Hobbyists race radio-controlled cars through puddles, mud and snow. The servo that turns the front wheels takes knocks from kerbs, gets soaked, and is often held stalled when a wheel jams against a stone. They need a waterproof, metal-geared steering servo of standard size that fits the cars, horns and receivers they already own. A jammed wheel must not burn it out, and worn gears should be replaceable.

It comes with the horn screw and a cushion for each mounting screw. Horns are bought separately.

The maker builds small geared drives. Its finest gear hob is module 0.3.

| Item | Target or limit |
|---|---|
| Yearly volume | 100,000 |
| Stall torque at 7.4 V | 0.88 N m |
| Side load at the shaft tip, together with stall | 44 N |
| Speed at 7.4 V, no load | 60° in 0.25 s or less |
| Commanded travel | at least 80° each way |
| Free play at the output | 1° or less |
| Water protection | IP67 |
| Supply and command | 6.0 to 7.4 V; pulses of 1 to 2 ms every 20 ms |
| Receiver connection | keyed three-way plug, 2.54 mm pitch, 0.64 mm square pins |
| Chassis opening | 41 x 20.5 mm in 2 mm plate, servo fitted from above with its lead attached |
| Chassis screws | four M3, on 49 x 10.2 mm |
| Horn | 23-tooth servo spline, 5.9 mm over the tips, M3 screw |
| Depth below the mounting face | 33 mm or less |
| Height above the mounting face | 19 mm or less |
| Mass | 75 g or less |

**Design reasoning**

**What has to fit through the opening**

The opening fixes the plan: a body of 40.5 x 20 mm leaves 0.25 mm a side. The worst load is a stall with the horn pulling sideways, 0.88 N m and 44 N together, which is a 20 mm horn at full torque.

I look first at where the largest possible motor can go. Lying down, it needs a bevel or crown stage to turn the drive upwards. Standing up, it drives spur gears directly. With 1.3 mm walls and 0.2 mm of air round it, an upright can of 17 mm just fills the 20 mm width. I choose a bought brushed motor, 17 x 18 mm, giving 6 mN m at stall and 12,000 rpm at 7.4 V.

**A ratio between 224 and 300**

At 90% a stage, four stages pass on 0.656 of the torque, so I need at least 0.88 / (0.006 x 0.656) = 224:1. Speed caps the ratio: 60° in 0.25 s is 40 rpm, or 300:1.

Three stages look simpler and lose less, so 201:1 would do. But if the last gives about 2.9:1, the other two must give 8.3:1 each. Even a 9-tooth pinion then needs a 75-tooth wheel, 22.5 mm across at module 0.3, wider than the body. Four stages fit: 9:47 and 11:49 at module 0.3, 10:35 at 0.4 and 11:32 at 0.5. That is 237:1, for 0.93 N m and 304° a second.

Laid end to end, the four centre distances add up to 37.15 mm, and the interior is at most 37.9 mm long, before any wheel radius is counted. So the train folds back. Gears 1 and 3 share a centre pin, and gear 2 runs on a rear pin almost above the motor. That pin is only 0.6 mm off the motor's axis, so it stands on a hood moulded over the motor pinion, and gear 2 has a cupped hub that reaches down round the hood.

The pinions have positive profile shift, against undercut, and the wheels the same amount negative, which keeps the centre distances standard. The output wheel's tips are shortened to clear the cover's screw bosses by about 0.15 mm.

Wheels 1 and 2 are brass. Wheel 3 takes about 51 N at its teeth (0.36 N m on a 7 mm radius), so it is tempered 42CrMo4. Each wheel is turned, broached with a toothed hole, hobbed, and pressed on the turned-down teeth of a case-hardened pinion. The teeth carry the torque, so the press fit needn't.

The centre pin is the slender piece. Its bushes stand 10 mm apart. The two tooth loads, spread over their faces, bend it with about 0.27 N m; on a 2 mm pin (0.785 mm³) that is about 350 MPa, and a hardened dowel pin yields only above 1,000 MPa.

**The output shaft**

At stall the last mesh pushes with 0.88 / 0.008 / cos 20° = 117 N. I put one 6 x 10 x 2.5 mm ball bearing in the cover and the other inside a skirt under the output wheel, on a boss of the deck. That gives 8.6 mm between centres without adding height. With 44 N at the tip, neither carries more than about 130 N, against a static rating of 218 N.

The spline is finer than module 0.3, so our hobs can't cut it. At 100,000 a year the whole output gear can be metal injection moulded, teeth and spline included, then tapped, hardened and ground where it meets bearing and seal.

A 2 mm pin on this gear meets shoulders in the cover at 100° each way. At stall that is 0.88 / 0.0064 = 138 N. The controller stops at 90°, so the pin is a backstop.

**Reading the angle**

A potentiometer on gear 3 would read more finely, but gear 3 turns 582° while the output turns 200°, and the track covers 270°. So it sits under the deck on the output axis. An acetal driver with crush ribs joins its shaft to the output gear without play.

**Housing, heat and water**

A held stall puts 7.4 V x 1.2 A = 8.9 W into the motor. The controller cuts the drive to a third after 2 s without movement, which leaves about 1 W. An all-plastic body would be lighter but would trap that heat. The centre case is therefore a 6063-T6 extrusion with a round pocket close to the motor, sawn, milled at both ends and anodised. Cover, deck and cap carry the detail, so they are injection moulded in PA6-GF30. The cover has the 3.5 mm tabs and a notched top.

Glued seams would save three grooves, but nobody could then reach the gears. I use 0.8 mm cord in grooves 0.56 mm deep, a squeeze of 30%. A 1 mm ring seals the shaft with 15%, and each case screw has its own small ring. The horn thread is blind. A rubber grommet grips the lead, and a bead of polyurethane behind it fills the grooves between the cores and takes a pull.

The grommet sticks out of the end face, so the servo swings in lead first. With the grommet just under a 2 mm plate, the body spans √(40.5² + 6.3²) = 40.99 mm, measured to the edge of the cap's chamfer. With a square bottom corner it would be 41.4 mm and wouldn't enter.

**Board and wires**

The board lies parts down against a step in the case. The motor's rear boss centres it, and its tags solder straight through. Two ribs in the cap press on a foam pad to hold it there. A film insulates it from case and motor. Three wires, 32 mm long, loop up to the potentiometer, so they can be soldered with the board 20 mm clear of the case.

**Assembly and service**

Wheels, bushes, stop pin and driver are pressed first. Potentiometer and motor are screwed under the deck; then pins, gears 1 and 2, output gear and gear 3 go in from above. The cover finds two dowels 3.2 mm before it seats, and the gear pins reach their bushes only at 2.3 mm. The case slides over the motor, the board is soldered and the lead sealed. Four 2 x 32 mm screws then clamp everything from below, with 5.6 mm in the cover. Taking out those four screws frees the cover and the gears.

**Check against the brief**

- Stall torque: 0.93 N m at 7.4 V by calculation, with only 6% in hand, before the drag of the shaft seal. At 88.7% a stage instead of my assumed 90% nothing is left, so it isn't shown; to be tested, with a higher ratio if it falls short. At 6.0 V the torque falls to 0.76 N m.
- Side load with stall: about 130 N against 218 N, met at the bearings.
- Speed: 0.20 s for 60° at the motor's free speed. Gear drag and starting are to be tested.
- Travel: 90° each way against 80°, met.
- Play: the teeth give 0.35°. With the bores I estimate 0.8° against 1°. The clearances of bushes and bearings add about 0.3°, so it isn't met. The gears need 0.02 mm of clearance on their pins instead of 0.04 mm, honed after pressing, for about 0.9°; to be tested.
- IP67: to be tested.
- Plug: keyed, 2.54 mm pitch, for 0.64 mm pins, met. Supply and response to the pulses depend on the controller's parts, which aren't in the model yet, and its firmware, to be tested.
- Opening: 40.99 mm through 41 mm in 2 mm plate. That 0.01 mm is less than the scatter of the parts, so the fit relies on the rubber grommet giving a little. The cap's chamfer must reach 3 mm up instead of 2.2 mm, for 40.87 mm; to be tested. Thicker plate needs 41.5 mm.
- Chassis screws and horn: 49 x 10.2 mm; 23 teeth, 5.9 mm and M3; met. A rubber bush for each chassis screw and the horn screw are packed loose.
- Depth 29.2 mm of 33 and height 16.6 mm of 19: met.
- Mass: about 62 g, an estimate to be weighed.
- Jammed wheel: protection depends on the controller's cut-back, to be tested. Holding torque then drops to about a third.
- Knocks from kerbs: not shown. Their peak torque has to be worked out, then the teeth and the stop pin for it.
- Volume: the processes suit it. Cost isn't worked out.

The weakest spot is tooth wear. I estimate contact stresses near 720 MPa on wheel 2 and 1,190 MPa on wheel 3 at stall, so both will bed in and wear. The gears can be reached, but their life isn't worked out, so this stays open. Before release wheel 2 needs a harder metal and wheel 3 case-hardening, or both need wider faces, which would cost height.

design.py (build123d, millimetres) builds the pieces and their assembly, and ends with product, the parts list, where each made piece names the folder of its shop programs. Its other words: bodies: what moves as one, the first standing still; joins: how the copies of a body hold; joints: a tree, each at 0 in the pose drawn; stops: copies that meet at the end of a range; couples: gears, screws, belts and cables; cables: drawn only; order: each copy with the way it comes from, and how far; show: about six seconds of the product at work; beside: lies by the product; in_place: wound, tied or threaded where it sits; yearly: how many are made in a year; spec: the ratings, loads, sizes and flows of such a product; drives: what moves each axis; tools: tool points with their payload. Part 1 of 2:

FILE: design.py
"""Waterproof standard-size steering servo: 0.88 N m, metal gears, 23-tooth spline."""

import math
from collections import namedtuple

from build123d import *


# ---- Body. Cap, deck and cover share one origin, under the middle of the cap; the centre case stands on its own z = 0.
LENGTH, WIDTH, CORNER_R = 40.5, 20.0, 1.0
CAP_TOP, CASE_TOP, DECK_TOP = 4.3, 24.6, 28.1
SHOULDER, PLATFORM_TOP, PAD_TOP, BOSS_TOP, TIP = 37.4, 39.5, 40.0, 40.8, 45.8
DRAFT = 0.6
WALL = 1.3
LIP_INSET, LIP_T, LIP_H = 1.42, 0.82, 0.8  # lips that locate the case parts on each other
RECESS, SPIGOT = 1.2, 1.1  # step in the top of the centre case, and the deck's spigot in it
BOARD_RECESS = 1.1  # step in the bottom of the centre case, which seats the board and takes the cap's lip
DOWEL_X, DOWEL_Y, DOWEL_D, DOWEL_H, DOWEL_PAD_R = -3.85, 7.85, 1.4, 3.2, 1.6  # register the cover on the deck
DOWEL_SOCKET_D, DOWEL_GRIP, CRUSH_RIB_R = 1.6, 0.02, 0.25  # crush ribs take up the mouldings' scatter without play
DOWELS = [(DOWEL_X, side * DOWEL_Y) for side in (1, -1)]
SEAL_CORD, SEAL_LAND, SEAL_DEPTH, SEAL_CORNER = 0.8, 0.4, 0.56, 2.7  # rings at the three seams
SEAL_INSET = (SEAL_LAND + LIP_INSET) / 2
SCREW_X, SCREW_Y, SCREW_D, SCREW_L = 17.3, 7.05, 2.0, 32  # case screws
SCREW_HOLE, SCREW_PILOT, SCREW_BOSS_R = 2.15, 1.6, 1.8
CORNERS = [(sx * SCREW_X, sy * SCREW_Y) for sx in (1, -1) for sy in (1, -1)]

# ---- Bottom cap
CAP_CHAMFER, CAP_CHAMFER_H, HEAD_SEAT, HEAD_NOTCH_R = 1.3, 2.2, 1.7, 2.3
CAP_FLOOR, CAP_BLOCK_R = 1.2, 3.4
SCREW_SEAL_CORD, SCREW_SEAL_SEAT_D, SCREW_SEAL_DEPTH = 0.5, 3.2, 0.38

# ---- Gear cover
TAB_SPAN, TAB_W, TAB_LOW, TAB_TOP, TAB_R = 55.6, 18.6, 29.2, 32.7, 1.0
MOUNT_X, MOUNT_Y, MOUNT_D, MOUNT_SLOT = 49.0, 10.2, 4.7, 2.5  # standard servo mount, for a 41 x 20.5 opening (41.5 in plate over 2 thick)
TAB_RIB_END, TAB_RIB_W, TAB_RIB_H = 24.6, 1.8, 0.8
PLATFORM_FOOT = (-19.3, 11.2, 9.2)  # from x, to x, half width
PLATFORM_CROWN = (-18.3, 9.5, 8.9)
NOTCHES, NOTCH_FIRST, NOTCH_PITCH, NOTCH_L = 5, -13.6, 4.1, 2.7
NOTCH_DEPTH, NOTCH_INNER, FIRST_NOTCH_INNER, NOTCH_SIDE = 0.5, 6.2, 5.6, 8.5
PAD_FOOT, PAD_CROWN = (-3.0, 17.2, 6.8), (-2.5, 15.6, 5.85)
LABEL_X, LABEL_L, LABEL_W, LABEL_R, LABEL_T = 6.55, 16.7, 10.4, 0.5, 0.15
BOSS_D, BOSS_FLAT_D, BOSS_RIM, BOSS_RING_D = 13.0, 10.8, 40.1, 9.6
SHAFT_HOLE, SEAM_BEVEL, EDGE_BLEND = 6.2, 0.1, 0.2
CEILING, PLATFORM_CEILING, PAD_CEILING, SEAT_LOW = 36.1, 37.8, 38.6, 36.15
PLATFORM_ROOM, PAD_ROOM, RIB_T = (-17.5, 9.4, 7.5), (-2.4, 14.8, 4.9), 1.0

# ---- Gear train, 237:1, involute teeth of 20 degrees
Gear = namedtuple("Gear", "module teeth shift backlash low top angle addendum", defaults=[20, 1])
MOTOR_PINION = Gear(0.3, 9, 0.45, 0.01, 24.9, 27.15, addendum=0.9)
WHEEL_1 = Gear(0.3, 47, -0.45, 0.04, 26.0, 27.0)  # small enough to drop straight in, between the hood and the lower bearing's boss
PINION_1 = Gear(0.3, 11, 0.5, 0.01, WHEEL_1.low, 29.2)
WHEEL_2 = Gear(0.3, 49, -0.5, 0.04, 27.35, 28.85)
PINION_2 = Gear(0.4, 10, 0.4, 0.01, 30.2, 35.75)
WHEEL_3 = Gear(0.4, 35, -0.4, 0.02, 33.25, PINION_2.top)
PINION_3 = Gear(0.5, 11, 0.5, 0.01, PINION_1.top, WHEEL_3.top)
OUTPUT_WHEEL = Gear(0.5, 32, -0.5, 0.02, 29.15, 32.9, addendum=0.8)  # short tips, to clear the cover's screw bosses
OUTPUT_ROOT_R = 0.2  # at the roots of the moulded teeth; the hob rounds those of the other gears
GEAR_FLOAT, OUTPUT_FLOAT = 0.25, 0.2  # end play between deck and cover
STAGES = [(MOTOR_PINION, WHEEL_1), (PINION_1, WHEEL_2), (PINION_2, WHEEL_3), (PINION_3, OUTPUT_WHEEL)]
RATIOS = [wheel.teeth / pinion.teeth for pinion, wheel in STAGES]
SPANS = [pinion.module * (pinion.teeth + wheel.teeth) / 2 for pinion, wheel in STAGES]
OUTPUT_X = -10.0
CENTRE_X = OUTPUT_X + SPANS[3]
REAR_X = CENTRE_X + SPANS[2]
MOTOR_X = CENTRE_X + SPANS[0]
PIN_D, CENTRE_PIN_L, REAR_PIN_L, MOTOR_SHAFT_D = 2.0, 14, 10, 1.5  # at stall the centre pin bears 350 MPa and bows 0.02
WHEEL_PRESS, BUSH_PRESS = 0.02, 0.03  # interference on the diameter; a wheel's torque goes through its toothed hole
PIN_BORE = PIN_D + 0.04  # the gears run on the pins; the bore closes a little when it is hardened and its wheel is pressed on
BUSH_BORE = PIN_D + 0.01  # the pins stand still in the bushes
PIN_SEAT, MOTOR_PINION_BORE = PIN_D - 0.02, MOTOR_SHAFT_D - 0.02  # presses for the stop pin, the rear pin and the motor's shaft
BUSH_D, BUSH_L, BUSH_PROUD, BUSH_BOSS_D, PIN_POCKET_TOP = 4.0, 1.7, 0.15, 6.0, 38.5
COVER_BUSH_LOW = PINION_3.top + GEAR_FLOAT
HUB_D, HUB_TOP, HUB_CUP_D, HUB_CUP_TOP = 9.6, 32.7, 7.0, 30.3  # cupped hub of wheel 2
PINION_CHAMFER, BUSH_CHAMFER, HUB_CHAMFER = 0.12, 0.15, 0.3
LEAD_IN, PINION_LEAD_IN, MOTOR_PINION_LEAD_IN = 0.3, 0.2, 0.1  # at the mouths of bores; less where the wall is thin

# ---- Output shaft
SPLINE = Gear(0.25, 23, 0, 0.12, 41.5, TIP, 30)  # 23-tooth servo spline, for the horns of that standard
SPLINE_D, SPLINE_CHAMFER, HORN_THREAD, HORN_THREAD_L, HORN_DRILL_L = 5.9, 0.45, 3.0, 5.5, 7.5
Bearing = namedtuple("Bearing", "bore outside width low")
# Stall and 44 N at the tip put 128 N on the lower bearing and 115 N on the upper; each bears 218 N at rest
UPPER_BEARING = Bearing(6, 10, 2.5, SEAT_LOW)
LOWER_BEARING = UPPER_BEARING._replace(low=27.55)
JOURNAL_D, LOWER_SEAT_D = UPPER_BEARING.bore - 0.01, LOWER_BEARING.outside - 0.01  # a slip fit, and a press that leaves some of the MC5 play
UPPER_SEAT_D, LOWER_JOURNAL_D = UPPER_BEARING.outside - 0.06, LOWER_BEARING.bore - 0.02  # in the nylon: a press and a slip fit
COLLAR_D, COLLAR_TOP, SKIRT_D, RELIEF_D, RELIEF_H = 6.6, UPPER_BEARING.low - OUTPUT_FLOAT, 13.6, 9.0, 0.3
SHAFT_SEAL_BORE, SHAFT_SEAL_CORD, SHAFT_SEAL_SEAT_D, SHAFT_SEAL_TOP = 5.8, 1.0, 7.7, 40.15  # squeezed by 15%
WASHER_BORE, WASHER_D, WASHER_T = 6.05, 8.0, 0.25  # the floor of the seal's gland
POT_SHAFT_D, POT_FLATS = 3.0, 2.0
DRIVER_D, DRIVER_FLATS, DRIVER_L, DRIVER_PRESS = 4.9, 3.8, 3.0, 0.06  # turns the potentiometer without play
DRIVER_RIB_PITCH, DRIVER_LOW = 1.6, LOWER_BEARING.low + LOWER_BEARING.width + RELIEF_H
TRAVEL, COMMANDED = 100, 90  # each way from neutral: to the stops, and to the controller's limit
STOP_R, STOP_PIN_L, STOP_PIN_LOW, STOP_GAPS = 6.4, 6, 29.85, 4  # the pin stands where the wheel has no tooth gaps
STOP_INNER, STOP_FRONT, STOP_T, CRADLE_R = 5.2, 0.55, 3.15, 1.05  # the cover's shoulders

# ---- Gear deck
DECK_LOW = CASE_TOP - SPIGOT
DECK_FLOOR, DECK_PARTING, DECK_BLOCK_R, DECK_RIB_H, GEAR_1_ROOM_R = 25.0, 25.8, 2.2, 2.2, 7.35
HOOD_D, HOOD_CEILING, HOOD_TOP, POST_D, REAR_PIN_LOW = 6.4, 27.5, 28.7, 4.4, 28.0
DECK_BUSH_LOW = PINION_1.low - BUSH_L

# ---- Motor, potentiometer, board and lead
MOTOR_D, MOTOR_L, MOTOR_BOSS_D, MOTOR_BOSS_H = 17.0, 18.0, 4.0, 0.8
MOTOR_PILOT_D = 4.5  # the front boss, which centres the motor in the deck
MOTOR_SCREW_Y, MOTOR_TAG_Y, MOTOR_TAG_L, MOTOR_POCKET_D = 5.5, 5.8, 2.2, 17.4
MOTOR_HOLE, POCKET_END_X, CHANNEL_RIB_X = 4.2, 15.5, -14.8
POT_D, POT_H, POT_EAR_X, POT_EAR_T = 11.0, 5.5, 7.2, 0.7
POT_PILOT_D, POT_PILOT_H, POT_LUG_Y, POT_LUG, POT_TAG_Y, POT_TAG_L = 4.4, 0.9, 4.5, (1.6, 1.2, 0.7), 4.6, 2.5
POT_LOW, POT_BOSS_D, POT_SCREW_D, MOTOR_SCREW_D = DECK_LOW - POT_H, 3.2, 1.6, 2.0
FILM_T, FILM_WINDOW_X, FILM_WINDOW_W, FILM_BOSS_HOLE, FILM_TAG_HOLE = 0.2, -0.9, 12.0, 4.4, 1.9
# The board lies parts down against the case's step. The motor's rear boss centres it, and two ears between the case's walls clock it.
BOARD_TOP, BOARD_T, BOARD_W, BOARD_START, BOARD_END, BOARD_CORNER = CAP_TOP + BOARD_RECESS - FILM_T, 0.8, 15.0, -14.0, 17.5, 2.7
EAR_L, EAR_SPAN, EAR_GAP, BOSS_HOLE = 2.2, WIDTH - 2 * WALL - 0.3, 8.0, MOTOR_BOSS_D + 0.1
WIRE_PITCH, WIRE_HOLE, TAG_HOLE, LEAD_PAD_X, POT_PAD_Y = 2.1, 0.9, 1.7, -12.4, 5.2
LEAD_PADS = [(LEAD_PAD_X, k * WIRE_PITCH) for k in (-1, 0, 1)]
POT_PADS = [(OUTPUT_X + k * WIRE_PITCH, -POT_PAD_Y) for k in (-1, 0, 1)]  # as seen from the side of the parts
MOTOR_PADS = [(MOTOR_X, k * MOTOR_TAG_Y) for k in (1, -1)]
CAPACITOR_H = 7.7  # the one part on the board's back; it stands in the bay beside the motor
SENSOR_WIRE_D, LOOP_R, LOOP_Y, LOOP_PITCH = 0.8, 2.4, -5.4, 1.2
FOAM_L, FOAM_W, FOAM_R, FOAM_T, FOAM_SQUEEZE, FOAM_AT = 7.0, 5.0, 1.0, 2.0, 0.6, (-6.8, -4.0)
CORE_D, CORE_SQUEEZE, LEAD_NOTCH_W, LEAD_NOTCH_H, GROMMET_SQUEEZE = 1.3, 0.1, 5.6, 2.2, 0.35
LEAD_Z = CAP_TOP + LEAD_NOTCH_H / 2
GROMMET_FLANGE, GROMMET_FLANGE_T, GROMMET_NOSE, SEALANT_L = 0.7, 0.9, 1.5, 1.6
PLUG_L, PLUG_W, PLUG_T, PLUG_PITCH = 14.5, 7.9, 2.6, 2.54  # three-way receiver plug for 0.64 square pins

# ---- Loose hardware
MOUNT_BUSH_FLANGE_D, MOUNT_BUSH_FLANGE_T, MOUNT_BUSH_FLANGE_TAPER = 7.2, 1.5, 6
MOUNT_BUSH_D, MOUNT_BUSH_H, MOUNT_BUSH_BORE = 4.6, 4.8, 2.9
MOUNT_BUSHES_AT = [(-12.4, -28.1), (-2.4, -28.9), (8.1, -29.1), (18.2, -27.5)]
HORN_SCREW_AT, HORN_SCREW_HEAD_H = (32.0, -28.6), 2.4

UP = (Align.CENTER, Align.CENTER, Align.MIN)
DOWN = (Align.CENTER, Align.CENTER, Align.MAX)


# ---- Sketches that several pieces share
def level(z):
    return Plane.XY.offset(z)


def polar(r, degrees):
    return r * math.cos(math.radians(degrees)), r * math.sin(math.radians(degrees))


def outside(z, inset=0.0):
    """The body's outline."""
    with BuildSketch(level(z)) as sketch:
        RectangleRounded(LENGTH - 2 * inset, WIDTH - 2 * inset, CORNER_R)
    return sketch.sketch


def inside(z, inset, hole_inset=None, block_r=None):
    """An outline parallel to the seal rings; a band if it has a hole, and less four blocks round the screws."""
    with BuildSketch(level(z)) as sketch:
        RectangleRounded(LENGTH - 2 * inset, WIDTH - 2 * inset, SEAL_CORNER - inset)
        if hole_inset:
            RectangleRounded(LENGTH - 2 * hole_inset, WIDTH - 2 * hole_inset, SEAL_CORNER - hole_inset, mode=Mode.SUBTRACT)
        if block_r:
            add(corner_blocks(0, block_r), mode=Mode.SUBTRACT)
        if block_r and not hole_inset:
            fillet([v for v in sketch.vertices() if abs(v.X) > LENGTH / 2 - inset - 0.01 or abs(v.Y) > WIDTH / 2 - inset - 0.01], 0.6)
    return sketch.sketch


def corner_blocks(z, r):
    """Four blocks that begin r before the screws and run out past the corners."""
    with BuildSketch(level(z)) as sketch:
        with GridLocations(2 * (SCREW_X + 3), 2 * (SCREW_Y + 3), 2, 2):
            RectangleRounded(2 * (3 + r), 2 * (3 + r), r)
    return sketch.sketch


def panel(z, x0, x1, half, r=0.0):
    with BuildSketch(level(z)) as sketch:
        with Locations(((x0 + x1) / 2, 0)):
            RectangleRounded(x1 - x0, 2 * half, r) if r else Rectangle(x1 - x0, 2 * half)
    return sketch.sketch


def discs(z, d, *places):
    with BuildSketch(level(z)) as sketch:
        with Locations(*places):
            Circle(d / 2)
    return sketch.sketch


def dowel_pads(z):
    """Two pads round the dowels, each running into its side wall."""
    with BuildSketch(level(z)) as sketch:
        with Locations(*DOWELS):
            Circle(DOWEL_PAD_R)
        with Locations((DOWEL_X, 0)), GridLocations(0, 2 * DOWEL_Y + DOWEL_PAD_R, 1, 2):
            Rectangle(2 * DOWEL_PAD_R, DOWEL_PAD_R)
    return sketch.sketch


def double_flat(z, d, across):
    """A circle with two flats, which face along Y."""
    with BuildSketch(level(z)) as sketch:
        Circle(d / 2)
        Rectangle(2 * d, across, mode=Mode.INTERSECT)
    return sketch.sketch


def edges_at(part, z):
    return part.edges().filter_by(Plane.XY).filter_by_position(Axis.Z, z - 0.01, z + 0.01)


def lead_in_edges(part, z):
    """The outer top edges of a locating lip."""
    return [e for e in edges_at(part, z) if min(LENGTH / 2 - abs(e.center().X), WIDTH / 2 - abs(e.center().Y)) < LIP_INSET + 0.01]


def bore_with_lead_ins(bore, length, lead_in):
    """Half the section of a through bore that is countersunk at both ends."""
    r = bore / 2
    return section((0, 0), (r + lead_in, 0), (r, lead_in), (r, length - lead_in), (r + lead_in, length), (0, length))


def section(*points):
    """Half the section of a round piece, as (radius, z)."""
    with BuildSketch(Plane.XZ) as sketch:
        with BuildLine():
            Polyline(*points, close=True)
        make_face()
    return sketch.sketch


# ---- Teeth
def pitch_r(gear):
    return gear.module * gear.teeth / 2


def tip_r(gear):
    return pitch_r(gear) + gear.module * (gear.addendum + gear.shift)


def root_r(gear):
    return pitch_r(gear) + gear.module * (gear.shift - 1.25)


def half_tooth(gear, r):
    """Half the angle that a tooth takes at radius r."""
    pressure = math.radians(gear.angle)
    thick = gear.module * (math.pi / 2 + 2 * gear.shift * math.tan(pressure)) - gear.backlash
    here = math.acos(min(pitch_r(gear) * math.cos(pressure) / r, 1))
    return math.degrees(thick / (2 * pitch_r(gear)) + math.tan(pressure) - pressure - math.tan(here) + here)


def tooth_gaps(gear, z, closed=0, root_fillet=0.0):
    """The gaps between the teeth; the first tooth lies on +X, and so many gaps stay closed on -X."""
    pitch, root, tip = 360 / gear.teeth, root_r(gear), tip_r(gear)
    foot = max(pitch_r(gear) * math.cos(math.radians(gear.angle)), root)
    radii = (foot, (foot + tip) / 2, tip)
    near = [polar(r, half_tooth(gear, r)) for r in radii]
    far = [polar(r, pitch - half_tooth(gear, r)) for r in radii]
    floor = [polar(root, half_tooth(gear, foot)), polar(root, pitch - half_tooth(gear, foot))]
    with BuildSketch() as gap:
        with BuildLine():
            ThreePointArc(*near)
            Polyline(near[2], polar(tip + gear.module, pitch / 2), far[2])
            ThreePointArc(*far)
            Polyline(near[0], *(floor if foot > root else []), far[0])
        make_face()
        if root_fillet:
            fillet(gap.vertices().sort_by_distance((0, 0, 0))[:2], root_fillet)
    with BuildSketch(level(z)) as sketch:
        with PolarLocations(0, gear.teeth - closed, (closed - gear.teeth) // 2 * pitch, (gear.teeth - closed) * pitch):
            add(gap.sketch)
    return sketch.sketch


def stub_d(pinion):
    """A pinion's teeth are turned down to this where its wheel is pressed on."""
    return round(2 * pitch_r(pinion) + pinion.module, 1)


def socket_pilot_d(pinion):
    return round((2 * root_r(pinion) + 0.06) * 20) / 20


def socket_mouth_d(pinion):
    """The countersink that leads the stub into its wheel."""
    return stub_d(pinion) + 0.1


def socket_points(pinion):
    """The toothed hole of a wheel, tight on the tips and flanks of its pinion's stub."""
    inner, outer = socket_pilot_d(pinion) / 2, (stub_d(pinion) - WHEEL_PRESS) / 2
    waist = root_r(pinion) + 0.35 * pinion.module
    flank = [(r, half_tooth(pinion, r) - math.degrees(WHEEL_PRESS / 2 / r)) for r in (waist, (waist + outer) / 2, outer)]
    flank.insert(0, (inner, flank[0][1] + math.degrees(0.2 * pinion.module / inner)))
    tooth = [(r, -a) for r, a in flank] + [(outer, 0)] + flank[::-1]
    return [polar(r, a + k * 360 / pinion.teeth) for k in range(pinion.teeth) for r, a in tooth]


def meshed(angle, gear, other, toward):
    """The angle at which the other gear, which lies in the direction toward, meshes with a gear at this angle."""
    return (toward + 180 + 180 / other.teeth - (angle - toward) * gear.teeth / other.teeth) % 360


# ---- The case
def make_gear_cover():
    bearing_top = UPPER_BEARING.low + UPPER_BEARING.width
    output, pins = (OUTPUT_X, 0), [(CENTRE_X, 0), (REAR_X, 0)]
    with BuildPart() as cover:
        # Walls and shoulder
        extrude(outside(DECK_TOP), TAB_LOW - DECK_TOP)
        extrude(outside(TAB_LOW), SHOULDER - TAB_LOW, taper=DRAFT)
        fillet(cover.edges().group_by(Axis.Z)[-1], 0.5)
        chamfer(cover.edges().group_by(Axis.Z)[0], SEAM_BEVEL)
        add(mounting_tabs())

        add(notched_platform())

        # Label pad and output boss
        add(label_pad())
        add(output_boss().moved(Location(output)))

        # Gear room, cored up under platform and pad
        add(gear_room(), mode=Mode.SUBTRACT)
        with BuildSketch(level(CEILING)) as platform_room:
            add(panel(0, *PLATFORM_ROOM))
            fillet(platform_room.vertices().group_by(Axis.X)[0], PLATFORM_ROOM[2] - 0.5)
            fillet(platform_room.vertices().group_by(Axis.X)[-1], 1.2)
        extrude(platform_room.sketch, PLATFORM_CEILING - CEILING, taper=2, mode=Mode.SUBTRACT)
        extrude(panel(CEILING, *PAD_ROOM, 1.5), PAD_CEILING - CEILING, taper=2, mode=Mode.SUBTRACT)

        # Bearing seat and bosses for the pin bushes, tied by a rib
        extrude(discs(PAD_CEILING, UPPER_BEARING.outside + 2 * WALL, output), SEAT_LOW - PAD_CEILING, taper=2)
        extrude(discs(PAD_CEILING, BUSH_BOSS_D, *pins), SEAT_LOW - PAD_CEILING, taper=2)
        extrude(panel(PAD_CEILING, OUTPUT_X, PAD_ROOM[1] + 0.4, RIB_T / 2), SEAT_LOW + 0.4 - PAD_CEILING, taper=2)
        seat_r, seal_r, washer_r, washer_top = UPPER_SEAT_D / 2, SHAFT_SEAL_SEAT_D / 2, WASHER_D / 2 + 0.15, bearing_top + WASHER_T + 0.1
        bore = section((0, SEAT_LOW), (seat_r + LEAD_IN, SEAT_LOW), (seat_r, SEAT_LOW + LEAD_IN), (seat_r, bearing_top), (washer_r, bearing_top),
                       (washer_r, washer_top), (seal_r + 0.15, washer_top), (seal_r, washer_top + 0.15), (seal_r, SHAFT_SEAL_TOP),
                       (SHAFT_HOLE / 2, SHAFT_SEAL_TOP), (SHAFT_HOLE / 2, BOSS_TOP), (0, BOSS_TOP))
        revolve(bore.moved(Location(output)), Axis((*output, 0), (0, 0, 1)), mode=Mode.SUBTRACT)
        with Locations(*[Location((*pin, SEAT_LOW), (180, 0, 0)) for pin in pins]):
            CounterSinkHole((BUSH_D - BUSH_PRESS) / 2, BUSH_D / 2 + 0.25, COVER_BUSH_LOW + BUSH_L - SEAT_LOW, 110)
            Hole(PIN_D / 2 + 0.2, PIN_POCKET_TOP - SEAT_LOW)

        # Sockets for the deck's dowels; their pads also back the two shoulders for the stop pin
        extrude(dowel_pads(DECK_TOP), CEILING - DECK_TOP, taper=-DRAFT)
        extrude(dowel_pads(CEILING) & panel(CEILING, *PLATFORM_ROOM), PLATFORM_CEILING - CEILING)
        with Locations(*[(*dowel, DECK_TOP) for dowel in DOWELS]):
            add(dowel_socket(), mode=Mode.SUBTRACT)
        stop_low = OUTPUT_WHEEL.top + 2 * OUTPUT_FLOAT
        extrude(stop_shoulders(stop_low, WIDTH / 2 - 0.5), CEILING - stop_low)
        extrude(stop_shoulders(CEILING, NOTCH_SIDE - 0.5), PLATFORM_CEILING - CEILING)

        # Pilot holes for the case screws
        extrude(discs(DECK_TOP, SCREW_PILOT + 0.05, *CORNERS), CEILING - DECK_TOP, taper=DRAFT, mode=Mode.SUBTRACT)
        with Locations(*[(*corner, DECK_TOP) for corner in CORNERS]):
            Cone(SCREW_HOLE / 2, SCREW_PILOT / 2, 0.4, align=UP, mode=Mode.SUBTRACT)
    return cover.part


def dowel_socket():
    """A countersunk hole with four crush ribs"""
    with BuildPart() as socket:
        with BuildSketch():
            Circle(DOWEL_SOCKET_D / 2)
            with PolarLocations((DOWEL_D - DOWEL_GRIP) / 2 + CRUSH_RIB_R, 4, 45):
                Circle(CRUSH_RIB_R, mode=Mode.SUBTRACT)
        extrude(amount=DOWEL_H + 0.3)
        Cone(DOWEL_SOCKET_D / 2 + 0.1, DOWEL_D / 2 - 0.1, LEAD_IN, align=UP)
    return socket.part


def notched_platform():
    """The raised part of the cover, with five notches along each side."""
    floor = PLATFORM_TOP - NOTCH_DEPTH
    with BuildPart() as platform:
        loft([panel(SHOULDER, *PLATFORM_FOOT), panel(PLATFORM_TOP, *PLATFORM_CROWN)])
        with BuildSketch(Plane.YZ.offset(NOTCH_FIRST - NOTCH_L / 2)) as notch:
            Polygon((NOTCH_INNER, BOSS_TOP), (NOTCH_INNER, floor), (NOTCH_SIDE - 0.15, floor), (NOTCH_SIDE, SHOULDER),
                    (WIDTH / 2, SHOULDER), (WIDTH / 2, BOSS_TOP), align=None)
            mirror(about=Plane.YZ)
        notch_pair = extrude(notch.sketch, NOTCH_L, dir=(1, 0, 0), mode=Mode.PRIVATE)
        with Locations(*[(k * NOTCH_PITCH, 0) for k in range(NOTCHES)]):
            add(notch_pair, mode=Mode.SUBTRACT)
        with Locations((NOTCH_FIRST, 0, floor)), GridLocations(0, 2 * FIRST_NOTCH_INNER + 1, 1, 2):
            Box(NOTCH_L, 1, NOTCH_DEPTH, align=UP, mode=Mode.SUBTRACT)
        # Blends on the outer edges of the ribs and ramps
        fillet([e for e in platform.edges() if e.center().Z > SHOULDER + 0.01 and
                (abs(e.center().Y) > PLATFORM_CROWN[2] - 0.01 or e.length > PLATFORM_CROWN[2])], EDGE_BLEND)
    return platform.part


def label_pad():
    with BuildPart() as pad:
        loft([panel(SHOULDER, *PAD_FOOT), panel(PAD_TOP, *PAD_CROWN)])
        fillet(pad.edges() - edges_at(pad, SHOULDER), EDGE_BLEND)
        extrude(panel(PAD_TOP, LABEL_X - LABEL_L / 2 - 0.1, LABEL_X + LABEL_L / 2 + 0.1, LABEL_W / 2 + 0.1, 0.4), -LABEL_T, mode=Mode.SUBTRACT)
    return pad.part


def output_boss():
    with BuildPart() as boss:
        revolve(section((0, SHOULDER), (BOSS_D / 2, SHOULDER), (BOSS_D / 2, BOSS_RIM), (BOSS_FLAT_D / 2, BOSS_TOP - 0.05),
                        (BOSS_RING_D / 2, BOSS_TOP - 0.05), (BOSS_RING_D / 2 - 0.1, BOSS_TOP), (0, BOSS_TOP)))
        fillet(edges_at(boss, BOSS_RIM), EDGE_BLEND)
    return boss.part


def stop_shoulders(z, half):
    """Each shoulder cradles the whole width of the stop pin, 10 degrees past the controller's limit"""
    with BuildSketch(level(z)) as sketch:
        with Locations(Location((OUTPUT_X, 0, 0), 180 - TRAVEL)):
            with Locations((STOP_INNER, -STOP_FRONT)):
                Rectangle(WIDTH / 2, STOP_T, align=(Align.MIN, Align.MAX))
            with Locations((STOP_R, CRADLE_R - PIN_D / 2)):
                Circle(CRADLE_R, mode=Mode.SUBTRACT)
        mirror(about=Plane.XZ)
        Rectangle(LENGTH, 2 * half, mode=Mode.INTERSECT)
    return sketch.sketch


def gear_room():
    """The hollow of the cover, between its four screw bosses"""
    with BuildPart() as room:
        extrude(inside(DECK_TOP, WALL, block_r=SCREW_BOSS_R), CEILING - DECK_TOP)
        draft(room.faces().filter_by(Plane.XY, reverse=True), level(DECK_TOP), DRAFT)
        fillet(edges_at(room, CEILING), 0.4)
    return room.part


def mounting_tabs():
    """Both tabs of the cover, each with two slotted holes and a low rib."""
    with BuildPart() as tabs:
        with BuildSketch(level(TAB_LOW)) as plan:
            RectangleRounded(TAB_SPAN, TAB_W, TAB_R)
            with GridLocations(MOUNT_X, MOUNT_Y, 2, 2):
                Circle(MOUNT_D / 2, mode=Mode.SUBTRACT)
            with GridLocations(TAB_SPAN, MOUNT_Y, 2, 2):
                Rectangle(TAB_SPAN - MOUNT_X, MOUNT_SLOT, mode=Mode.SUBTRACT)
            fillet([v for v in plan.vertices() if abs(abs(abs(v.Y) - MOUNT_Y / 2) - MOUNT_SLOT / 2) < 0.01], 0.35)
        extrude(amount=TAB_TOP - TAB_LOW, taper=DRAFT)
        fillet(tabs.edges().group_by(Axis.Z)[-1], 0.22)
        with BuildSketch(level(TAB_TOP)):
            SlotOverall(2 * TAB_RIB_END, TAB_RIB_W)
        extrude(amount=TAB_RIB_H, taper=2)
        fillet(tabs.edges().group_by(Axis.Z)[-1], 0.3)
    return tabs.part


def make_gear_deck():
    """Carries motor, potentiometer and gear pins."""
    output, centre, rear, motor = (OUTPUT_X, 0), (CENTRE_X, 0), (REAR_X, 0), (MOTOR_X, 0)
    ears = [(OUTPUT_X + side * POT_EAR_X, 0) for side in (1, -1)]
    bearing_top = LOWER_BEARING.low + LOWER_BEARING.width
    with BuildPart() as deck:
        # Band, spigot, lip and the two seal grooves
        extrude(outside(DECK_PARTING), DECK_TOP - DECK_PARTING, taper=DRAFT)
        extrude(outside(DECK_PARTING), CASE_TOP - DECK_PARTING)
        extrude(inside(CASE_TOP, LIP_INSET, block_r=SCREW_BOSS_R), -SPIGOT)
        chamfer(deck.edges().group_by(Axis.Z)[0], LEAD_IN)
        extrude(inside(CASE_TOP, SEAL_LAND, LIP_INSET), SEAL_DEPTH, mode=Mode.SUBTRACT)
        extrude(inside(DECK_TOP, SEAL_LAND, LIP_INSET), -SEAL_DEPTH, mode=Mode.SUBTRACT)
        lip_gap = panel(DECK_TOP, DOWEL_X - DOWEL_PAD_R - 0.3, DOWEL_X + DOWEL_PAD_R + 0.3, WIDTH / 2)
        lip = inside(DECK_TOP, LIP_INSET, LIP_INSET + LIP_T, DECK_BLOCK_R) - lip_gap
        extrude(lip, LIP_H)
        chamfer(lead_in_edges(deck, DECK_TOP + LIP_H), 0.3)
        extrude(inside(DECK_TOP, LIP_INSET + LIP_T, block_r=DECK_BLOCK_R), DECK_FLOOR - DECK_TOP, taper=1, mode=Mode.SUBTRACT)
        fillet(edges_at(deck, DECK_FLOOR), 0.3)

        # Boss for the lower bearing, with three ribs, and the hood over the motor pinion, which carries the rear pin
        extrude(discs(DECK_FLOOR, LOWER_BEARING.bore + 0.7, output), LOWER_BEARING.low - DECK_FLOOR, taper=DRAFT)
        extrude(discs(LOWER_BEARING.low, LOWER_JOURNAL_D, output), LOWER_BEARING.width - 0.1)
        chamfer(deck.edges().group_by(Axis.Z)[-1], LEAD_IN)
        with BuildSketch(level(DECK_FLOOR)) as ribs:
            with Locations(output):
                Rectangle(RIB_T, WIDTH - 2 * LIP_INSET - LIP_T)
            add(panel(0, LIP_INSET + LIP_T / 2 - LENGTH / 2, OUTPUT_X, RIB_T / 2))
        extrude(ribs.sketch, DECK_RIB_H, taper=1)
        extrude(discs(DECK_FLOOR, HOOD_D, rear), HOOD_TOP - DECK_FLOOR, taper=1)
        extrude(discs(HOOD_TOP, POST_D, rear), PINION_2.low - HOOD_TOP, taper=1)
        extrude(discs(DECK_FLOOR, 2 * GEAR_1_ROOM_R, centre), PINION_2.low - DECK_FLOOR, taper=-DRAFT, mode=Mode.SUBTRACT)
        extrude(discs(DECK_LOW, MOTOR_HOLE, motor), HOOD_CEILING - DECK_LOW, taper=DRAFT, mode=Mode.SUBTRACT)
        extrude(discs(DECK_LOW, MOTOR_PILOT_D + 0.05, motor), MOTOR_BOSS_H + 0.15, mode=Mode.SUBTRACT)
        with Locations((*rear, PINION_2.low)):
            CounterSinkHole(PIN_SEAT / 2, PIN_D / 2 + 0.15, PINION_2.low - REAR_PIN_LOW, 90)

        # Two dowels, which find the cover before the gear pins reach their bushes
        extrude(dowel_pads(DECK_FLOOR) & inside(DECK_FLOOR, LIP_INSET), DECK_TOP - DECK_FLOOR, taper=DRAFT)
        extrude(discs(DECK_TOP, DOWEL_D, *DOWELS), DOWEL_H)
        chamfer(deck.edges().group_by(Axis.Z)[-1], 0.4)

        # Seat of the centre bush
        extrude(discs(DECK_FLOOR, BUSH_BOSS_D, centre), PINION_1.low - BUSH_PROUD - DECK_FLOOR, taper=2)
        with Locations((*centre, PINION_1.low - BUSH_PROUD)):
            CounterSinkHole((BUSH_D - BUSH_PRESS) / 2, BUSH_D / 2 + 0.25, BUSH_L - BUSH_PROUD, 110)

        # Seat of the potentiometer: pilot, slot for its lug, shaft bore and two screw bosses, which begin above the spigot's chamfer
        extrude(discs(DECK_LOW, POT_PILOT_D + 0.1, output), POT_PILOT_H + 0.1, mode=Mode.SUBTRACT)
        extrude(discs(DECK_LOW, POT_SHAFT_D + 0.45, output), bearing_top - DECK_LOW, taper=DRAFT, mode=Mode.SUBTRACT)
        with Locations((OUTPUT_X, POT_LUG_Y, DECK_LOW)):
            Box(POT_LUG[0] + 0.1, POT_LUG[1] + 0.3, POT_LUG[2] + 0.1, align=UP, mode=Mode.SUBTRACT)
        extrude(discs(DECK_LOW + LEAD_IN, POT_BOSS_D, *ears), POT_LOW + POT_EAR_T - DECK_LOW - LEAD_IN, taper=DRAFT)
        extrude(discs(POT_LOW + POT_EAR_T, 0.8 * POT_SCREW_D, *ears), DECK_FLOOR - 0.6 - POT_LOW - POT_EAR_T, taper=DRAFT, mode=Mode.SUBTRACT)

        # Holes for the motor screws and the case screws
        extrude(discs(DECK_LOW, MOTOR_SCREW_D + 0.2, (MOTOR_X, MOTOR_SCREW_Y), (MOTOR_X, -MOTOR_SCREW_Y)), DECK_FLOOR - DECK_LOW, mode=Mode.SUBTRACT)
        extrude(discs(DECK_TOP, SCREW_HOLE + 0.05, *CORNERS), DECK_LOW - DECK_TOP, taper=DRAFT, mode=Mode.SUBTRACT)
    return deck.part


def case_profile():
    """The extruded section: a pocket round the motor, a bay for the potentiometer, four screw channels."""
    with BuildSketch() as voids:
        add(inside(0, WALL))
        # Motor pocket and channel ribs
        with Locations((MOTOR_X, 0)):
            Circle(MOTOR_POCKET_D / 2 + WALL, mode=Mode.SUBTRACT)
        add(panel(0, MOTOR_X, POCKET_END_X, WIDTH / 2), mode=Mode.SUBTRACT)
        add(inside(0, WALL) & panel(0, POCKET_END_X, LENGTH / 2, WIDTH / 2))
        with Locations((MOTOR_X, 0)):
            Circle(MOTOR_POCKET_D / 2)
        with Locations((CHANNEL_RIB_X, WIDTH / 2 - WALL), (CHANNEL_RIB_X, WALL - WIDTH / 2)):
            SlotOverall(4.0, WALL, rotation=90, mode=Mode.SUBTRACT)
        fillet([v for v in voids.vertices() if abs(v.X - POCKET_END_X) < 0.01], 0.4)
        fillet([v for v in voids.vertices() if abs(v.X) < POCKET_END_X and abs(abs(v.Y) - WIDTH / 2 + WALL) < 0.01], 0.6)
    with BuildSketch() as profile:
        add(outside(0))
        add(voids.sketch, mode=Mode.SUBTRACT)
    return profile.sketch


def make_centre_case():
    height = CASE_TOP - CAP_TOP
    with BuildPart() as case:
        extrude(case_profile(), height)
        # Steps for the board and for the deck's spigot, and the notch for the grommet
        extrude(inside(0, WALL), BOARD_RECESS, mode=Mode.SUBTRACT)
        extrude(inside(height, WALL), -RECESS, mode=Mode.SUBTRACT)
        with Locations((-LENGTH / 2, 0, 0)):
            Box(4 * WALL, LEAD_NOTCH_W, LEAD_NOTCH_H, align=UP, mode=Mode.SUBTRACT)
    return case.part


def make_bottom_cap():
    with BuildPart() as cap:
        loft([outside(0, CAP_CHAMFER), outside(CAP_CHAMFER_H)], ruled=True)
        extrude(outside(CAP_CHAMFER_H), CAP_TOP - CAP_CHAMFER_H)
        extrude(corner_blocks(0, HEAD_NOTCH_R), HEAD_SEAT, taper=2, mode=Mode.SUBTRACT)

        # Tray, seal groove and a lip on all four sides, with gaps for the grommet and the board's ears
        extrude(inside(CAP_TOP, LIP_INSET + LIP_T, block_r=CAP_BLOCK_R), CAP_FLOOR - CAP_TOP, taper=1, mode=Mode.SUBTRACT)
        fillet(edges_at(cap, CAP_FLOOR), 0.5)
        extrude(inside(CAP_TOP, SEAL_LAND, LIP_INSET), -SEAL_DEPTH, mode=Mode.SUBTRACT)
        with BuildSketch(level(CAP_TOP)):
            add(inside(0, LIP_INSET, LIP_INSET + LIP_T, SCREW_BOSS_R))
            add(panel(0, -LENGTH / 2, 0, LEAD_NOTCH_W / 2 + GROMMET_FLANGE + 0.1), mode=Mode.SUBTRACT)
            add(panel(0, -SCREW_X, CHANNEL_RIB_X + EAR_L / 2 + 0.4, WIDTH / 2), mode=Mode.SUBTRACT)
        extrude(amount=LIP_H)
        chamfer([e for e in edges_at(cap, CAP_TOP + LIP_H) if e.length > 1.5], LEAD_IN)

        # Two ribs, which squeeze the foam and so press the board on its seat in the case
        with BuildSketch(level(CAP_FLOOR)) as rests:
            with Locations(FOAM_AT), GridLocations(0, FOAM_W / 2, 1, 2):
                SlotOverall(FOAM_L - 0.5, WALL)
        extrude(rests.sketch, BOARD_TOP - BOARD_T - FOAM_T + FOAM_SQUEEZE - CAP_FLOOR, taper=2)

        # Screw holes with seats for their rings
        with Locations(*[Location((*corner, HEAD_SEAT), (180, 0, 0)) for corner in CORNERS]):
            CounterBoreHole(SCREW_HOLE / 2, SCREW_SEAL_SEAT_D / 2, SCREW_SEAL_DEPTH, CAP_TOP - HEAD_SEAT)
    return cap.part


# ---- Gears, each standing on z = 0
def pinion(gear, bore, lead_in, stub=None):
    """A pinion; stub is the stretch (from, to) on which its wheel is pressed."""
    with BuildPart() as part:
        Cylinder(tip_r(gear), gear.top - gear.low, align=UP)
        if stub:
            with BuildSketch(level(stub[0] - gear.low)):
                Circle(tip_r(gear) + 1)
                Circle(stub_d(gear) / 2, mode=Mode.SUBTRACT)
            extrude(amount=stub[1] - stub[0], mode=Mode.SUBTRACT)
        chamfer([group.sort_by(SortBy.RADIUS)[-1] for group in (part.edges().group_by(Axis.Z)[k] for k in (0, -1))], PINION_CHAMFER)
        extrude(tooth_gaps(gear, 0), gear.top - gear.low, mode=Mode.SUBTRACT)
        revolve(bore_with_lead_ins(bore, gear.top - gear.low, lead_in), mode=Mode.SUBTRACT)
    return part.part


def wheel(gear, on, hub_top=None):
    """A wheel with a toothed hole, countersunk on the side where its pinion goes in; a cupped hub rises to hub_top."""
    face, length = gear.top - gear.low, (hub_top or gear.top) - gear.low
    with BuildPart() as part:
        Cylinder(tip_r(gear), face, align=UP)
        extrude(tooth_gaps(gear, 0), face, mode=Mode.SUBTRACT)
        if hub_top:
            Cylinder(HUB_D / 2, length, align=UP)
            chamfer(part.edges().group_by(Axis.Z)[-1], HUB_CHAMFER)
            Cylinder(HUB_CUP_D / 2, HUB_CUP_TOP - gear.low, align=UP, mode=Mode.SUBTRACT)
        with BuildSketch():
            Polygon(*socket_points(on), align=None)
        extrude(amount=length, mode=Mode.SUBTRACT)
        with Locations((0, 0, length) if on.top > gear.top else Location((0, 0, 0), (180, 0, 0))):
            Cone(0, socket_mouth_d(on) / 2, socket_mouth_d(on) / 2, align=DOWN, mode=Mode.SUBTRACT)
    return part.part


def make_motor_pinion():
    """It is pressed on until the punch meets the shaft's end."""
    return pinion(MOTOR_PINION, MOTOR_PINION_BORE, MOTOR_PINION_LEAD_IN)


def make_pinion_1():
    return pinion(PINION_1, PIN_BORE, PINION_LEAD_IN, (PINION_1.low, WHEEL_1.top))


def make_pinion_2():
    return pinion(PINION_2, PIN_BORE, PINION_LEAD_IN, (PINION_2.low, HUB_TOP))


def make_pinion_3():
    return pinion(PINION_3, PIN_BORE, PINION_LEAD_IN, (WHEEL_3.low, PINION_3.top))


def make_wheel_1():
    return wheel(WHEEL_1, PINION_1)


def make_wheel_2():
    return wheel(WHEEL_2, PINION_2, HUB_TOP)


def make_wheel_3():
    return wheel(WHEEL_3, PINION_3)


def make_output_gear():
    """Moulded with its teeth, since the spline is finer than the smallest hob"""
    heights = (OUTPUT_WHEEL.low, OUTPUT_WHEEL.top, COLLAR_TOP, SPLINE.low, TIP, DRIVER_LOW)
    skirt, face, collar, spline, tip, socket = (z - LOWER_BEARING.low for z in heights)
    wheel_r, journal_r, spline_r = tip_r(OUTPUT_WHEEL), JOURNAL_D / 2, SPLINE_D / 2
    with BuildPart() as gear:
        revolve(section((0, 0), (SKIRT_D / 2 - 0.05, 0), (SKIRT_D / 2, skirt), (wheel_r, skirt), (wheel_r, face), (COLLAR_D / 2, face),
                        (COLLAR_D / 2, collar), (journal_r, collar), (journal_r, spline - 0.2), (spline_r, spline),
                        (spline_r, tip - SPLINE_CHAMFER), (spline_r - SPLINE_CHAMFER, tip), (0, tip)))
        extrude(tooth_gaps(OUTPUT_WHEEL, skirt, STOP_GAPS, OUTPUT_ROOT_R), face - skirt, mode=Mode.SUBTRACT)
        extrude(tooth_gaps(SPLINE, spline), tip - spline, mode=Mode.SUBTRACT)

        # M3 for the horn screw; blind, so that no water gets in
        with Locations((0, 0, tip)):
            CounterSinkHole(HORN_THREAD / 2, HORN_THREAD / 2 + 0.1, HORN_THREAD_L, 90)
            Hole((HORN_THREAD - 0.5) / 2, HORN_DRILL_L)
        with Locations((0, 0, tip - HORN_DRILL_L)):
            Cone(0, (HORN_THREAD - 0.5) / 2, 0.75, align=DOWN, mode=Mode.SUBTRACT)

        # Seat of the lower bearing, socket for the potentiometer's driver and blind hole for the stop pin
        seat_r, width = LOWER_SEAT_D / 2, LOWER_BEARING.width
        revolve(section((0, 0), (seat_r + LEAD_IN, 0), (seat_r, LEAD_IN), (seat_r, width), (RELIEF_D / 2, width), (RELIEF_D / 2, socket),
                        (0, socket)), mode=Mode.SUBTRACT)
        extrude(double_flat(socket, DRIVER_D - DRIVER_PRESS, DRIVER_FLATS - DRIVER_PRESS), DRIVER_L, mode=Mode.SUBTRACT)
        chamfer([e for e in edges_at(gear, socket) if e.center().X ** 2 + e.center().Y ** 2 < (DRIVER_D / 2) ** 2], LEAD_IN)
        with Locations((-STOP_R, 0, face)):
            CounterSinkHole(PIN_SEAT / 2, PIN_SEAT / 2 + PINION_LEAD_IN, OUTPUT_WHEEL.top - STOP_PIN_LOW, 90)
    return gear.part


def make_potentiometer_driver():
    """Pressed into the output gear; four crush ribs grip the flats of the potentiometer's shaft"""
    with BuildPart() as driver:
        extrude(double_flat(0, DRIVER_D, DRIVER_FLATS), DRIVER_L)
        chamfer(driver.edges().group_by(Axis.Z)[-1], LEAD_IN)
        with BuildSketch():
            add(double_flat(0, POT_SHAFT_D + 0.2, POT_FLATS + 0.1))
            with GridLocations(DRIVER_RIB_PITCH, POT_FLATS - DRIVER_PRESS + 2 * CRUSH_RIB_R, 2, 2):
                Circle(CRUSH_RIB_R, mode=Mode.SUBTRACT)
        extrude(amount=DRIVER_L, mode=Mode.SUBTRACT)
        Cone(POT_SHAFT_D / 2 + 0.05, 0, POT_SHAFT_D / 2 + 0.05, align=UP, mode=Mode.SUBTRACT)
    return driver.part


def make_pin_bush():
    """Its outside is knurled to hold in the nylon, and drawn plain"""
    with BuildPart() as bush:
        Cylinder(BUSH_D / 2, BUSH_L, align=UP)
        chamfer(bush.edges().filter_by(GeomType.CIRCLE), BUSH_CHAMFER)
        revolve(bore_with_lead_ins(BUSH_BORE, BUSH_L, LEAD_IN), mode=Mode.SUBTRACT)
    return bush.part


# ---- Board, soft pieces and label
def board_corners():
    """Half the board's outline, from the lead's end to the motor's."""
    side, ear, gap, front, back = BOARD_W / 2, EAR_SPAN / 2, EAR_GAP / 2, CHANNEL_RIB_X - EAR_L / 2, CHANNEL_RIB_X + EAR_L / 2
    return [(BOARD_START, gap), (front, gap), (front, ear), (back, ear), (back, side), (BOARD_END - BOARD_CORNER, side), (BOARD_END, side - BOARD_CORNER)]

def board_outline(window=False):
    """The film has the same outline, with a window over the wires and the capacitor."""
    half = board_corners()
    if window:
        half[:2] = [(FILM_WINDOW_X, FILM_WINDOW_W / 2), (half[1][0], FILM_WINDOW_W / 2)]
    with BuildSketch() as outline:
        Polygon(*[(x, -y) for x, y in half], *half[::-1], align=None)
        fillet(outline.vertices(), 0.5)
    return outline.sketch


def make_board():
    """Controller and H-bridge"""
    with BuildPart() as board:
        extrude(board_outline(), BOARD_T)
        with Locations(*LEAD_PADS, *POT_PADS):
            Hole(WIRE_HOLE / 2)
        with Locations(*MOTOR_PADS):
            Hole(TAG_HOLE / 2)
        with Locations((MOTOR_X, 0)):
            Hole(BOSS_HOLE / 2)
    return board.part


def make_grommet():
    """Grips and seals the lead in the notch of the case. Outside it is no higher than the notch, so that the servo swings into its opening.
    Its origin is on the lead, in the case's outer face"""
    low, flange_w = -LEAD_NOTCH_H / 2, LEAD_NOTCH_W + 2 * GROMMET_FLANGE
    with BuildPart() as grommet:
        with Locations((WALL / 2, 0, low)):
            Box(WALL, LEAD_NOTCH_W + 2 * GROMMET_SQUEEZE, LEAD_NOTCH_H + GROMMET_SQUEEZE, align=UP)
        with Locations((WALL + GROMMET_FLANGE_T / 2, 0, low)):
            Box(GROMMET_FLANGE_T, flange_w, LEAD_NOTCH_H + GROMMET_FLANGE, align=UP)
        fillet(grommet.edges().filter_by(Axis.X).group_by(Axis.Z)[-1], 0.6)
        with Locations((-GROMMET_FLANGE_T / 2, 0, low)):
            Box(GROMMET_FLANGE_T, flange_w, LEAD_NOTCH_H, align=UP)
        with BuildSketch(Plane.YZ.offset(-GROMMET_FLANGE_T)):
            SlotOverall(LEAD_NOTCH_W, LEAD_NOTCH_H - 0.02)
        extrude(amount=-GROMMET_NOSE)
        extrude(lead_section(CORE_SQUEEZE), 2 * WALL + GROMMET_NOSE, both=True, mode=Mode.SUBTRACT)
    return grommet.part


def lead_section(squeeze=0.0):
    """Three cores and the web between them."""
    with BuildSketch(Plane.YZ) as sketch:
        with GridLocations(CORE_D, 0, 3, 1):
            Circle((CORE_D - squeeze) / 2)
        Rectangle(2 * CORE_D, 0.5 - squeeze)
    return sketch.sketch


def make_lead_sealant():
    """A bead on the grommet's inner face; it fills the grooves between the cores and takes a pull on the lead"""
    with BuildPart() as bead:
        with BuildSketch(Plane.YZ), Locations((0, GROMMET_FLANGE / 2)):
            RectangleRounded(LEAD_NOTCH_W + 0.6, LEAD_NOTCH_H + GROMMET_FLANGE - 0.1, 0.8)
        extrude(amount=SEALANT_L)
        fillet(bead.edges().group_by(Axis.X)[-1], 0.3)
        extrude(lead_section(), SEALANT_L, dir=(1, 0, 0), mode=Mode.SUBTRACT)
    return bead.part


def make_foam_pad():
    """Presses the board on its seat"""
    with BuildPart() as pad:
        extrude(panel(0, -FOAM_L / 2, FOAM_L / 2, FOAM_W / 2, FOAM_R), FOAM_T)
    return pad.part


def make_film():
    """Insulates the board from the motor's end and from its seat in the case"""
    with BuildPart() as film:
        extrude(board_outline(window=True), FILM_T)
        with Locations((MOTOR_X, 0)):
            Hole(FILM_BOSS_HOLE / 2)
        with Locations(*MOTOR_PADS):
            Hole(FILM_TAG_HOLE / 2)
    return film.part


def make_label():
    with BuildPart() as label:
        extrude(panel(0, -LABEL_L / 2, LABEL_L / 2, LABEL_W / 2, LABEL_R), LABEL_T)
    return label.part


def make_mounting_bush():
    with BuildPart() as bush:
        extrude(discs(0, MOUNT_BUSH_FLANGE_D, (0, 0)), MOUNT_BUSH_FLANGE_T, taper=MOUNT_BUSH_FLANGE_TAPER)
        Cylinder(MOUNT_BUSH_D / 2, MOUNT_BUSH_H, align=UP)
        rims = bush.edges().filter_by(GeomType.CIRCLE).group_by(Axis.Z)
        fillet([rims[1].sort_by(SortBy.RADIUS)[-1], *rims[2]], 0.35)
        Hole(MOUNT_BUSH_BORE / 2)
    return bush.part


# ---- Bought parts
def make_motor():
    """Can, magnets and end bell; the front face is on z = 0."""
    with BuildPart() as can:
        Cylinder(MOTOR_D / 2, MOTOR_L, align=DOWN)
        fillet(can.edges().group_by(Axis.Z)[-1], 0.7)
        Cylinder(MOTOR_PILOT_D / 2, MOTOR_BOSS_H, align=UP)
        Cylinder(MOTOR_BOSS_D / 2, MOTOR_L + MOTOR_BOSS_H, align=DOWN)
        with Locations((0, MOTOR_TAG_Y, -MOTOR_L), (0, -MOTOR_TAG_Y, -MOTOR_L)):
            Box(1.4, 0.3, MOTOR_TAG_L, align=DOWN)
        extrude(discs(-3.2, 11.6, (0, 0)), 5.2 - MOTOR_L, mode=Mode.SUBTRACT)
        extrude(discs(MOTOR_BOSS_H, MOTOR_SHAFT_D + 0.04, (0, 0)), -MOTOR_L - MOTOR_BOSS_H, mode=Mode.SUBTRACT)
        extrude(discs(0, MOTOR_SCREW_D, (0, MOTOR_SCREW_Y), (0, -MOTOR_SCREW_Y)), -3.0, mode=Mode.SUBTRACT)
    return can.part


def make_motor_rotor():
    """Shaft, three-pole armature and commutator."""
    with BuildPart() as rotor:
        extrude(discs(0.05 - MOTOR_L, MOTOR_SHAFT_D, (0, 0)), MOTOR_L - 0.05 + MOTOR_PINION.top - DECK_LOW)
        chamfer(rotor.edges().group_by(Axis.Z)[-1], 0.2)
        extrude(discs(-3.25, 3.4, (0, 0)), 5.3 - MOTOR_L)
        with BuildSketch(level(-4.2)):
            Circle(5.5)
            with PolarLocations(5.0, 3):
                SlotOverall(4.6, 1.4, mode=Mode.SUBTRACT)
        extrude(amount=-8.8)
    return rotor.part


def make_potentiometer():
    """Its top face is on z = 0."""
    with BuildPart() as body:
        Cylinder(POT_D / 2, POT_H, align=DOWN)
        Cylinder(POT_PILOT_D / 2, POT_PILOT_H, align=UP)
        with Locations((0, POT_LUG_Y, 0)):
            Box(*POT_LUG, align=UP)
        with BuildSketch(level(-POT_H)):
            SlotCenterToCenter(2 * POT_EAR_X, 3.2)
            with GridLocations(2 * POT_EAR_X, 0, 2, 1):
                Circle(0.9, mode=Mode.SUBTRACT)
        extrude(amount=POT_EAR_T)
        with Locations((0, POT_TAG_Y, -POT_H)), GridLocations(WIRE_PITCH, 0, 3, 1):
            Box(1.1, 0.3, POT_TAG_L, align=DOWN)
        extrude(discs(POT_PILOT_H, POT_SHAFT_D + 0.04, (0, 0)), -POT_H, mode=Mode.SUBTRACT)
        extrude(discs(-1.4, 8.4, (0, 0)), -1.6, mode=Mode.SUBTRACT)
    return body.part


def make_potentiometer_shaft():
    """Shaft with two flats, and the wiper's disc."""
    flats, top = LOWER_BEARING.low + LOWER_BEARING.width - DECK_LOW, DRIVER_LOW + DRIVER_L - 0.3 - DECK_LOW
    with BuildPart() as shaft:
        extrude(discs(flats, POT_SHAFT_D, (0, 0)), POT_PILOT_H + 0.05 - POT_H - flats)
        extrude(double_flat(flats, POT_SHAFT_D, POT_FLATS), top - flats)
        chamfer(shaft.edges().group_by(Axis.Z)[-1], LEAD_IN)
        extrude(discs(-1.45, 8.0, (0, 0)), -1.5)
    return shaft.part


def bearing_ring(bearing, outer):
    """One ring of a ball bearing; the balls are drawn with the outer ring, cage and shields are left out"""
    gap = (bearing.outside - bearing.bore) / 2
    track, ball, land = (bearing.outside + bearing.bore) / 4, 0.3 * gap, 0.24 * gap
    large, small = (bearing.outside / 2, bearing.outside / 2 - land) if outer else (bearing.bore / 2 + land, bearing.bore / 2)
    with BuildPart() as ring:
        Cylinder(large, bearing.width, align=UP)
        Hole(small)
        chamfer(ring.edges().filter_by(GeomType.CIRCLE).group_by(SortBy.RADIUS)[-1 if outer else 0], 0.1)
        with Locations((0, 0, bearing.width / 2)):
            if outer:
                with PolarLocations(track, 11):
                    Sphere(ball, rotation=(0, 0, 90))
            else:
                Torus(track, ball + 0.01, mode=Mode.SUBTRACT)
    return ring.part


def dowel_pin(length):
    with BuildPart() as pin:
        Cylinder(PIN_D / 2, length, align=UP)
        chamfer(pin.edges().filter_by(GeomType.CIRCLE), 0.2)
    return pin.part


def make_seal_washer():
    with BuildPart() as washer:
        Cylinder(WASHER_D / 2, WASHER_T, align=UP)
        Hole(WASHER_BORE / 2)
    return washer.part


def pan_screw(d, length, head_d, head_h, point):
    """A pan head screw with a cross recess; point is the (length, radius) of its tapered tip."""
    with BuildPart() as screw:
        revolve(section((0, -length), (point[1], -length), (d / 2, point[0] - length), (d / 2, 0), (head_d / 2, 0), (head_d / 2, head_h), (0, head_h)))
        fillet(screw.edges().group_by(Axis.Z)[-1].filter_by(GeomType.CIRCLE), 0.5 * head_h)
        with BuildSketch(level(head_h)):
            Rectangle(0.52 * head_d, 0.15 * head_d)
            Rectangle(0.15 * head_d, 0.52 * head_d)
        extrude(amount=-0.6 * head_h, taper=8, mode=Mode.SUBTRACT)
    return screw.part


def o_ring(bore, cord):
    with BuildPart() as ring:
        Torus((bore + cord) / 2, cord / 2)
    return ring.part


def make_case_seal():
    """An O-ring as it lies in the groove of a seam, stretched by 4%."""
    path = inside(0, SEAL_INSET).wire()
    with BuildPart() as ring:
        with BuildSketch(Plane(path @ 0, z_dir=path % 0)):
            Circle(SEAL_CORD / 2)
        sweep(path=path)
    return ring.part


def make_plug():
    """The lead comes in at x = 0; two chamfered edges are its key."""
    with BuildPart() as plug:
        Box(PLUG_L, PLUG_W, PLUG_T, align=(Align.MIN, Align.CENTER, Align.CENTER))
        chamfer(plug.edges().filter_by(Axis.X).group_by(Axis.Z)[-1], 0.5)
        with GridLocations(0, PLUG_PITCH, 1, 3):
            Box(2 * PLUG_L - 1.6, 1.7, 1.7, mode=Mode.SUBTRACT)
            Box(2 * PLUG_L, 0.9, 0.9, mode=Mode.SUBTRACT)
            with Locations((PLUG_L - 4.5, 0, PLUG_T / 2)):
                Box(3.0, 1.3, PLUG_T, mode=Mode.SUBTRACT)
    return plug.part


def make_plug_contact():
    """Crimp barrel and socket; the wire comes in at x = 0."""
    with BuildPart() as contact:
        with BuildSketch(Plane.YZ):
            Circle(0.8)
        extrude(amount=4.0)
        with BuildSketch(Plane.YZ.offset(4.0)):
            Rectangle(1.66, 1.66)
        extrude(amount=PLUG_L - 6.3)
        with BuildSketch(Plane.YZ.offset(6.0)):
            Rectangle(0.64, 0.64)
        extrude(amount=PLUG_L, mode=Mode.SUBTRACT)
    return contact.part


# ---- Where things lie
GEAR_3_ANGLE = meshed(0, OUTPUT_WHEEL, PINION_3, 0)
GEAR_2_ANGLE = meshed(GEAR_3_ANGLE, WHEEL_3, PINION_2, 0)
GEAR_1_ANGLE = meshed(GEAR_2_ANGLE, WHEEL_2, PINION_1, 180)
MOTOR_ANGLE = meshed(GEAR_1_ANGLE, WHEEL_1, MOTOR_PINION, 0)
SEAL_RISE = SEAL_DEPTH / 2

SEALANT_X = -LENGTH / 2 + WALL + GROMMET_FLANGE_T
LEAD = [
    (SEALANT_X + SEALANT_L, 0, LEAD_Z, 180, 0, 0), (-LENGTH / 2 - GROMMET_FLANGE_T - GROMMET_NOSE, 0, LEAD_Z, 180, 0, 0),
    (-29.5, -1.5, 4.3, 192, -12, 0), (-37.5, -2.2, 3.9, 180, 2, 10), (-46, -2.0, 4.5, 174, 2, 22), (-55, -1.0, 4.4, 179, 0, 30),
    (-66.5, -2.6, 4.2, 193, 0, 36), (-73, -4.4, 4.2, 203, 0, 42), (-80, -8.5, 4.1, 200, 0, 46), (-89, -10, 3.8, 195, -3, 55),
    (-100, -22, 2.3, 255, -3, 85), (-96, -40, 2.0, 305, 0, 90), (-81, -51, 2.0, 340, 0, 55), (-63, -54, 1.4, 358, 0, 0),
]
PLUG_AT = (-55, -54, PLUG_T / 2)


def lead_core(k):
    """Core k of the flat lead (-1 ground, 0 supply, 1 pulses), from its pad on the board to its contact in the plug."""
    way = [["housing", [*LEAD_PADS[k + 1], BOARD_TOP], [-0.6, 0, 0.8]],
           ["housing", [BOARD_START, k * (WIRE_PITCH + CORE_D) / 2, BOARD_TOP + 1], [-1, 0, 0]]]
    for x, y, z, heading, climb, twist in LEAD:
        across, drop = polar(k * CORE_D, twist)
        dx, dy = polar(across, heading - 90)
        way.append(["housing", [x + dx, y + dy, z - drop], [*polar(1, heading), math.tan(math.radians(climb))]])
    return way + [["housing", [PLUG_AT[0], PLUG_AT[1] - k * PLUG_PITCH, PLUG_AT[2]], [1, 0, 0]]]


def sensor_wire(k):
    """From tag k of the potentiometer to the board in a loop, 32 long: it is soldered with the board 20 clear of the case."""
    end, run, tag = OUTPUT_X + k * WIRE_PITCH, OUTPUT_X + k * LOOP_PITCH, POT_LOW - POT_TAG_L
    upper, lower, down, out, back = tag - LOOP_R, tag - 3 * LOOP_R, [0, 0, -1], [0, -1, 0], [0, 1, 0]
    way = [([end, POT_TAG_Y, tag], down), ([run, POT_TAG_Y - LOOP_R, upper], out), ([run, LOOP_Y, upper], out),
           ([run, LOOP_Y - LOOP_R, upper - LOOP_R], down), ([run, LOOP_Y, lower], back), ([run, POT_PAD_Y - LOOP_R, lower], back),
           ([end, POT_PAD_Y, BOARD_TOP], down)]
    return [["housing", *point] for point in way]


if __name__ == "__main__":
    bush, seal, mounting_bush, contact = make_pin_bush(), make_case_seal(), make_mounting_bush(), make_plug_contact()
    case_screw = pan_screw(SCREW_D, SCREW_L, 3.8, 1.66, (1.6, 0.2))
    motor_screw = pan_screw(MOTOR_SCREW_D, 4, 4.0, 1.6, (0.24, 0.75))
    pot_screw = pan_screw(POT_SCREW_D, 5, 3.0, 1.33, (1.28, 0.15))
    screw_seal = o_ring(SCREW_D, SCREW_SEAL_CORD)
    FLIP = (180, 0, 0)
    assembly = Compound(children=[
        Location() * make_gear_deck(),  # Gear deck-1
        Location() * make_gear_cover(),  # Gear cover-1
        Location((0, 0, CAP_TOP)) * make_centre_case(),  # Centre case-1
        Location() * make_bottom_cap(),  # Bottom cap-1
        Location((LABEL_X, 0, PAD_TOP - LABEL_T)) * make_label(),  # Label-1
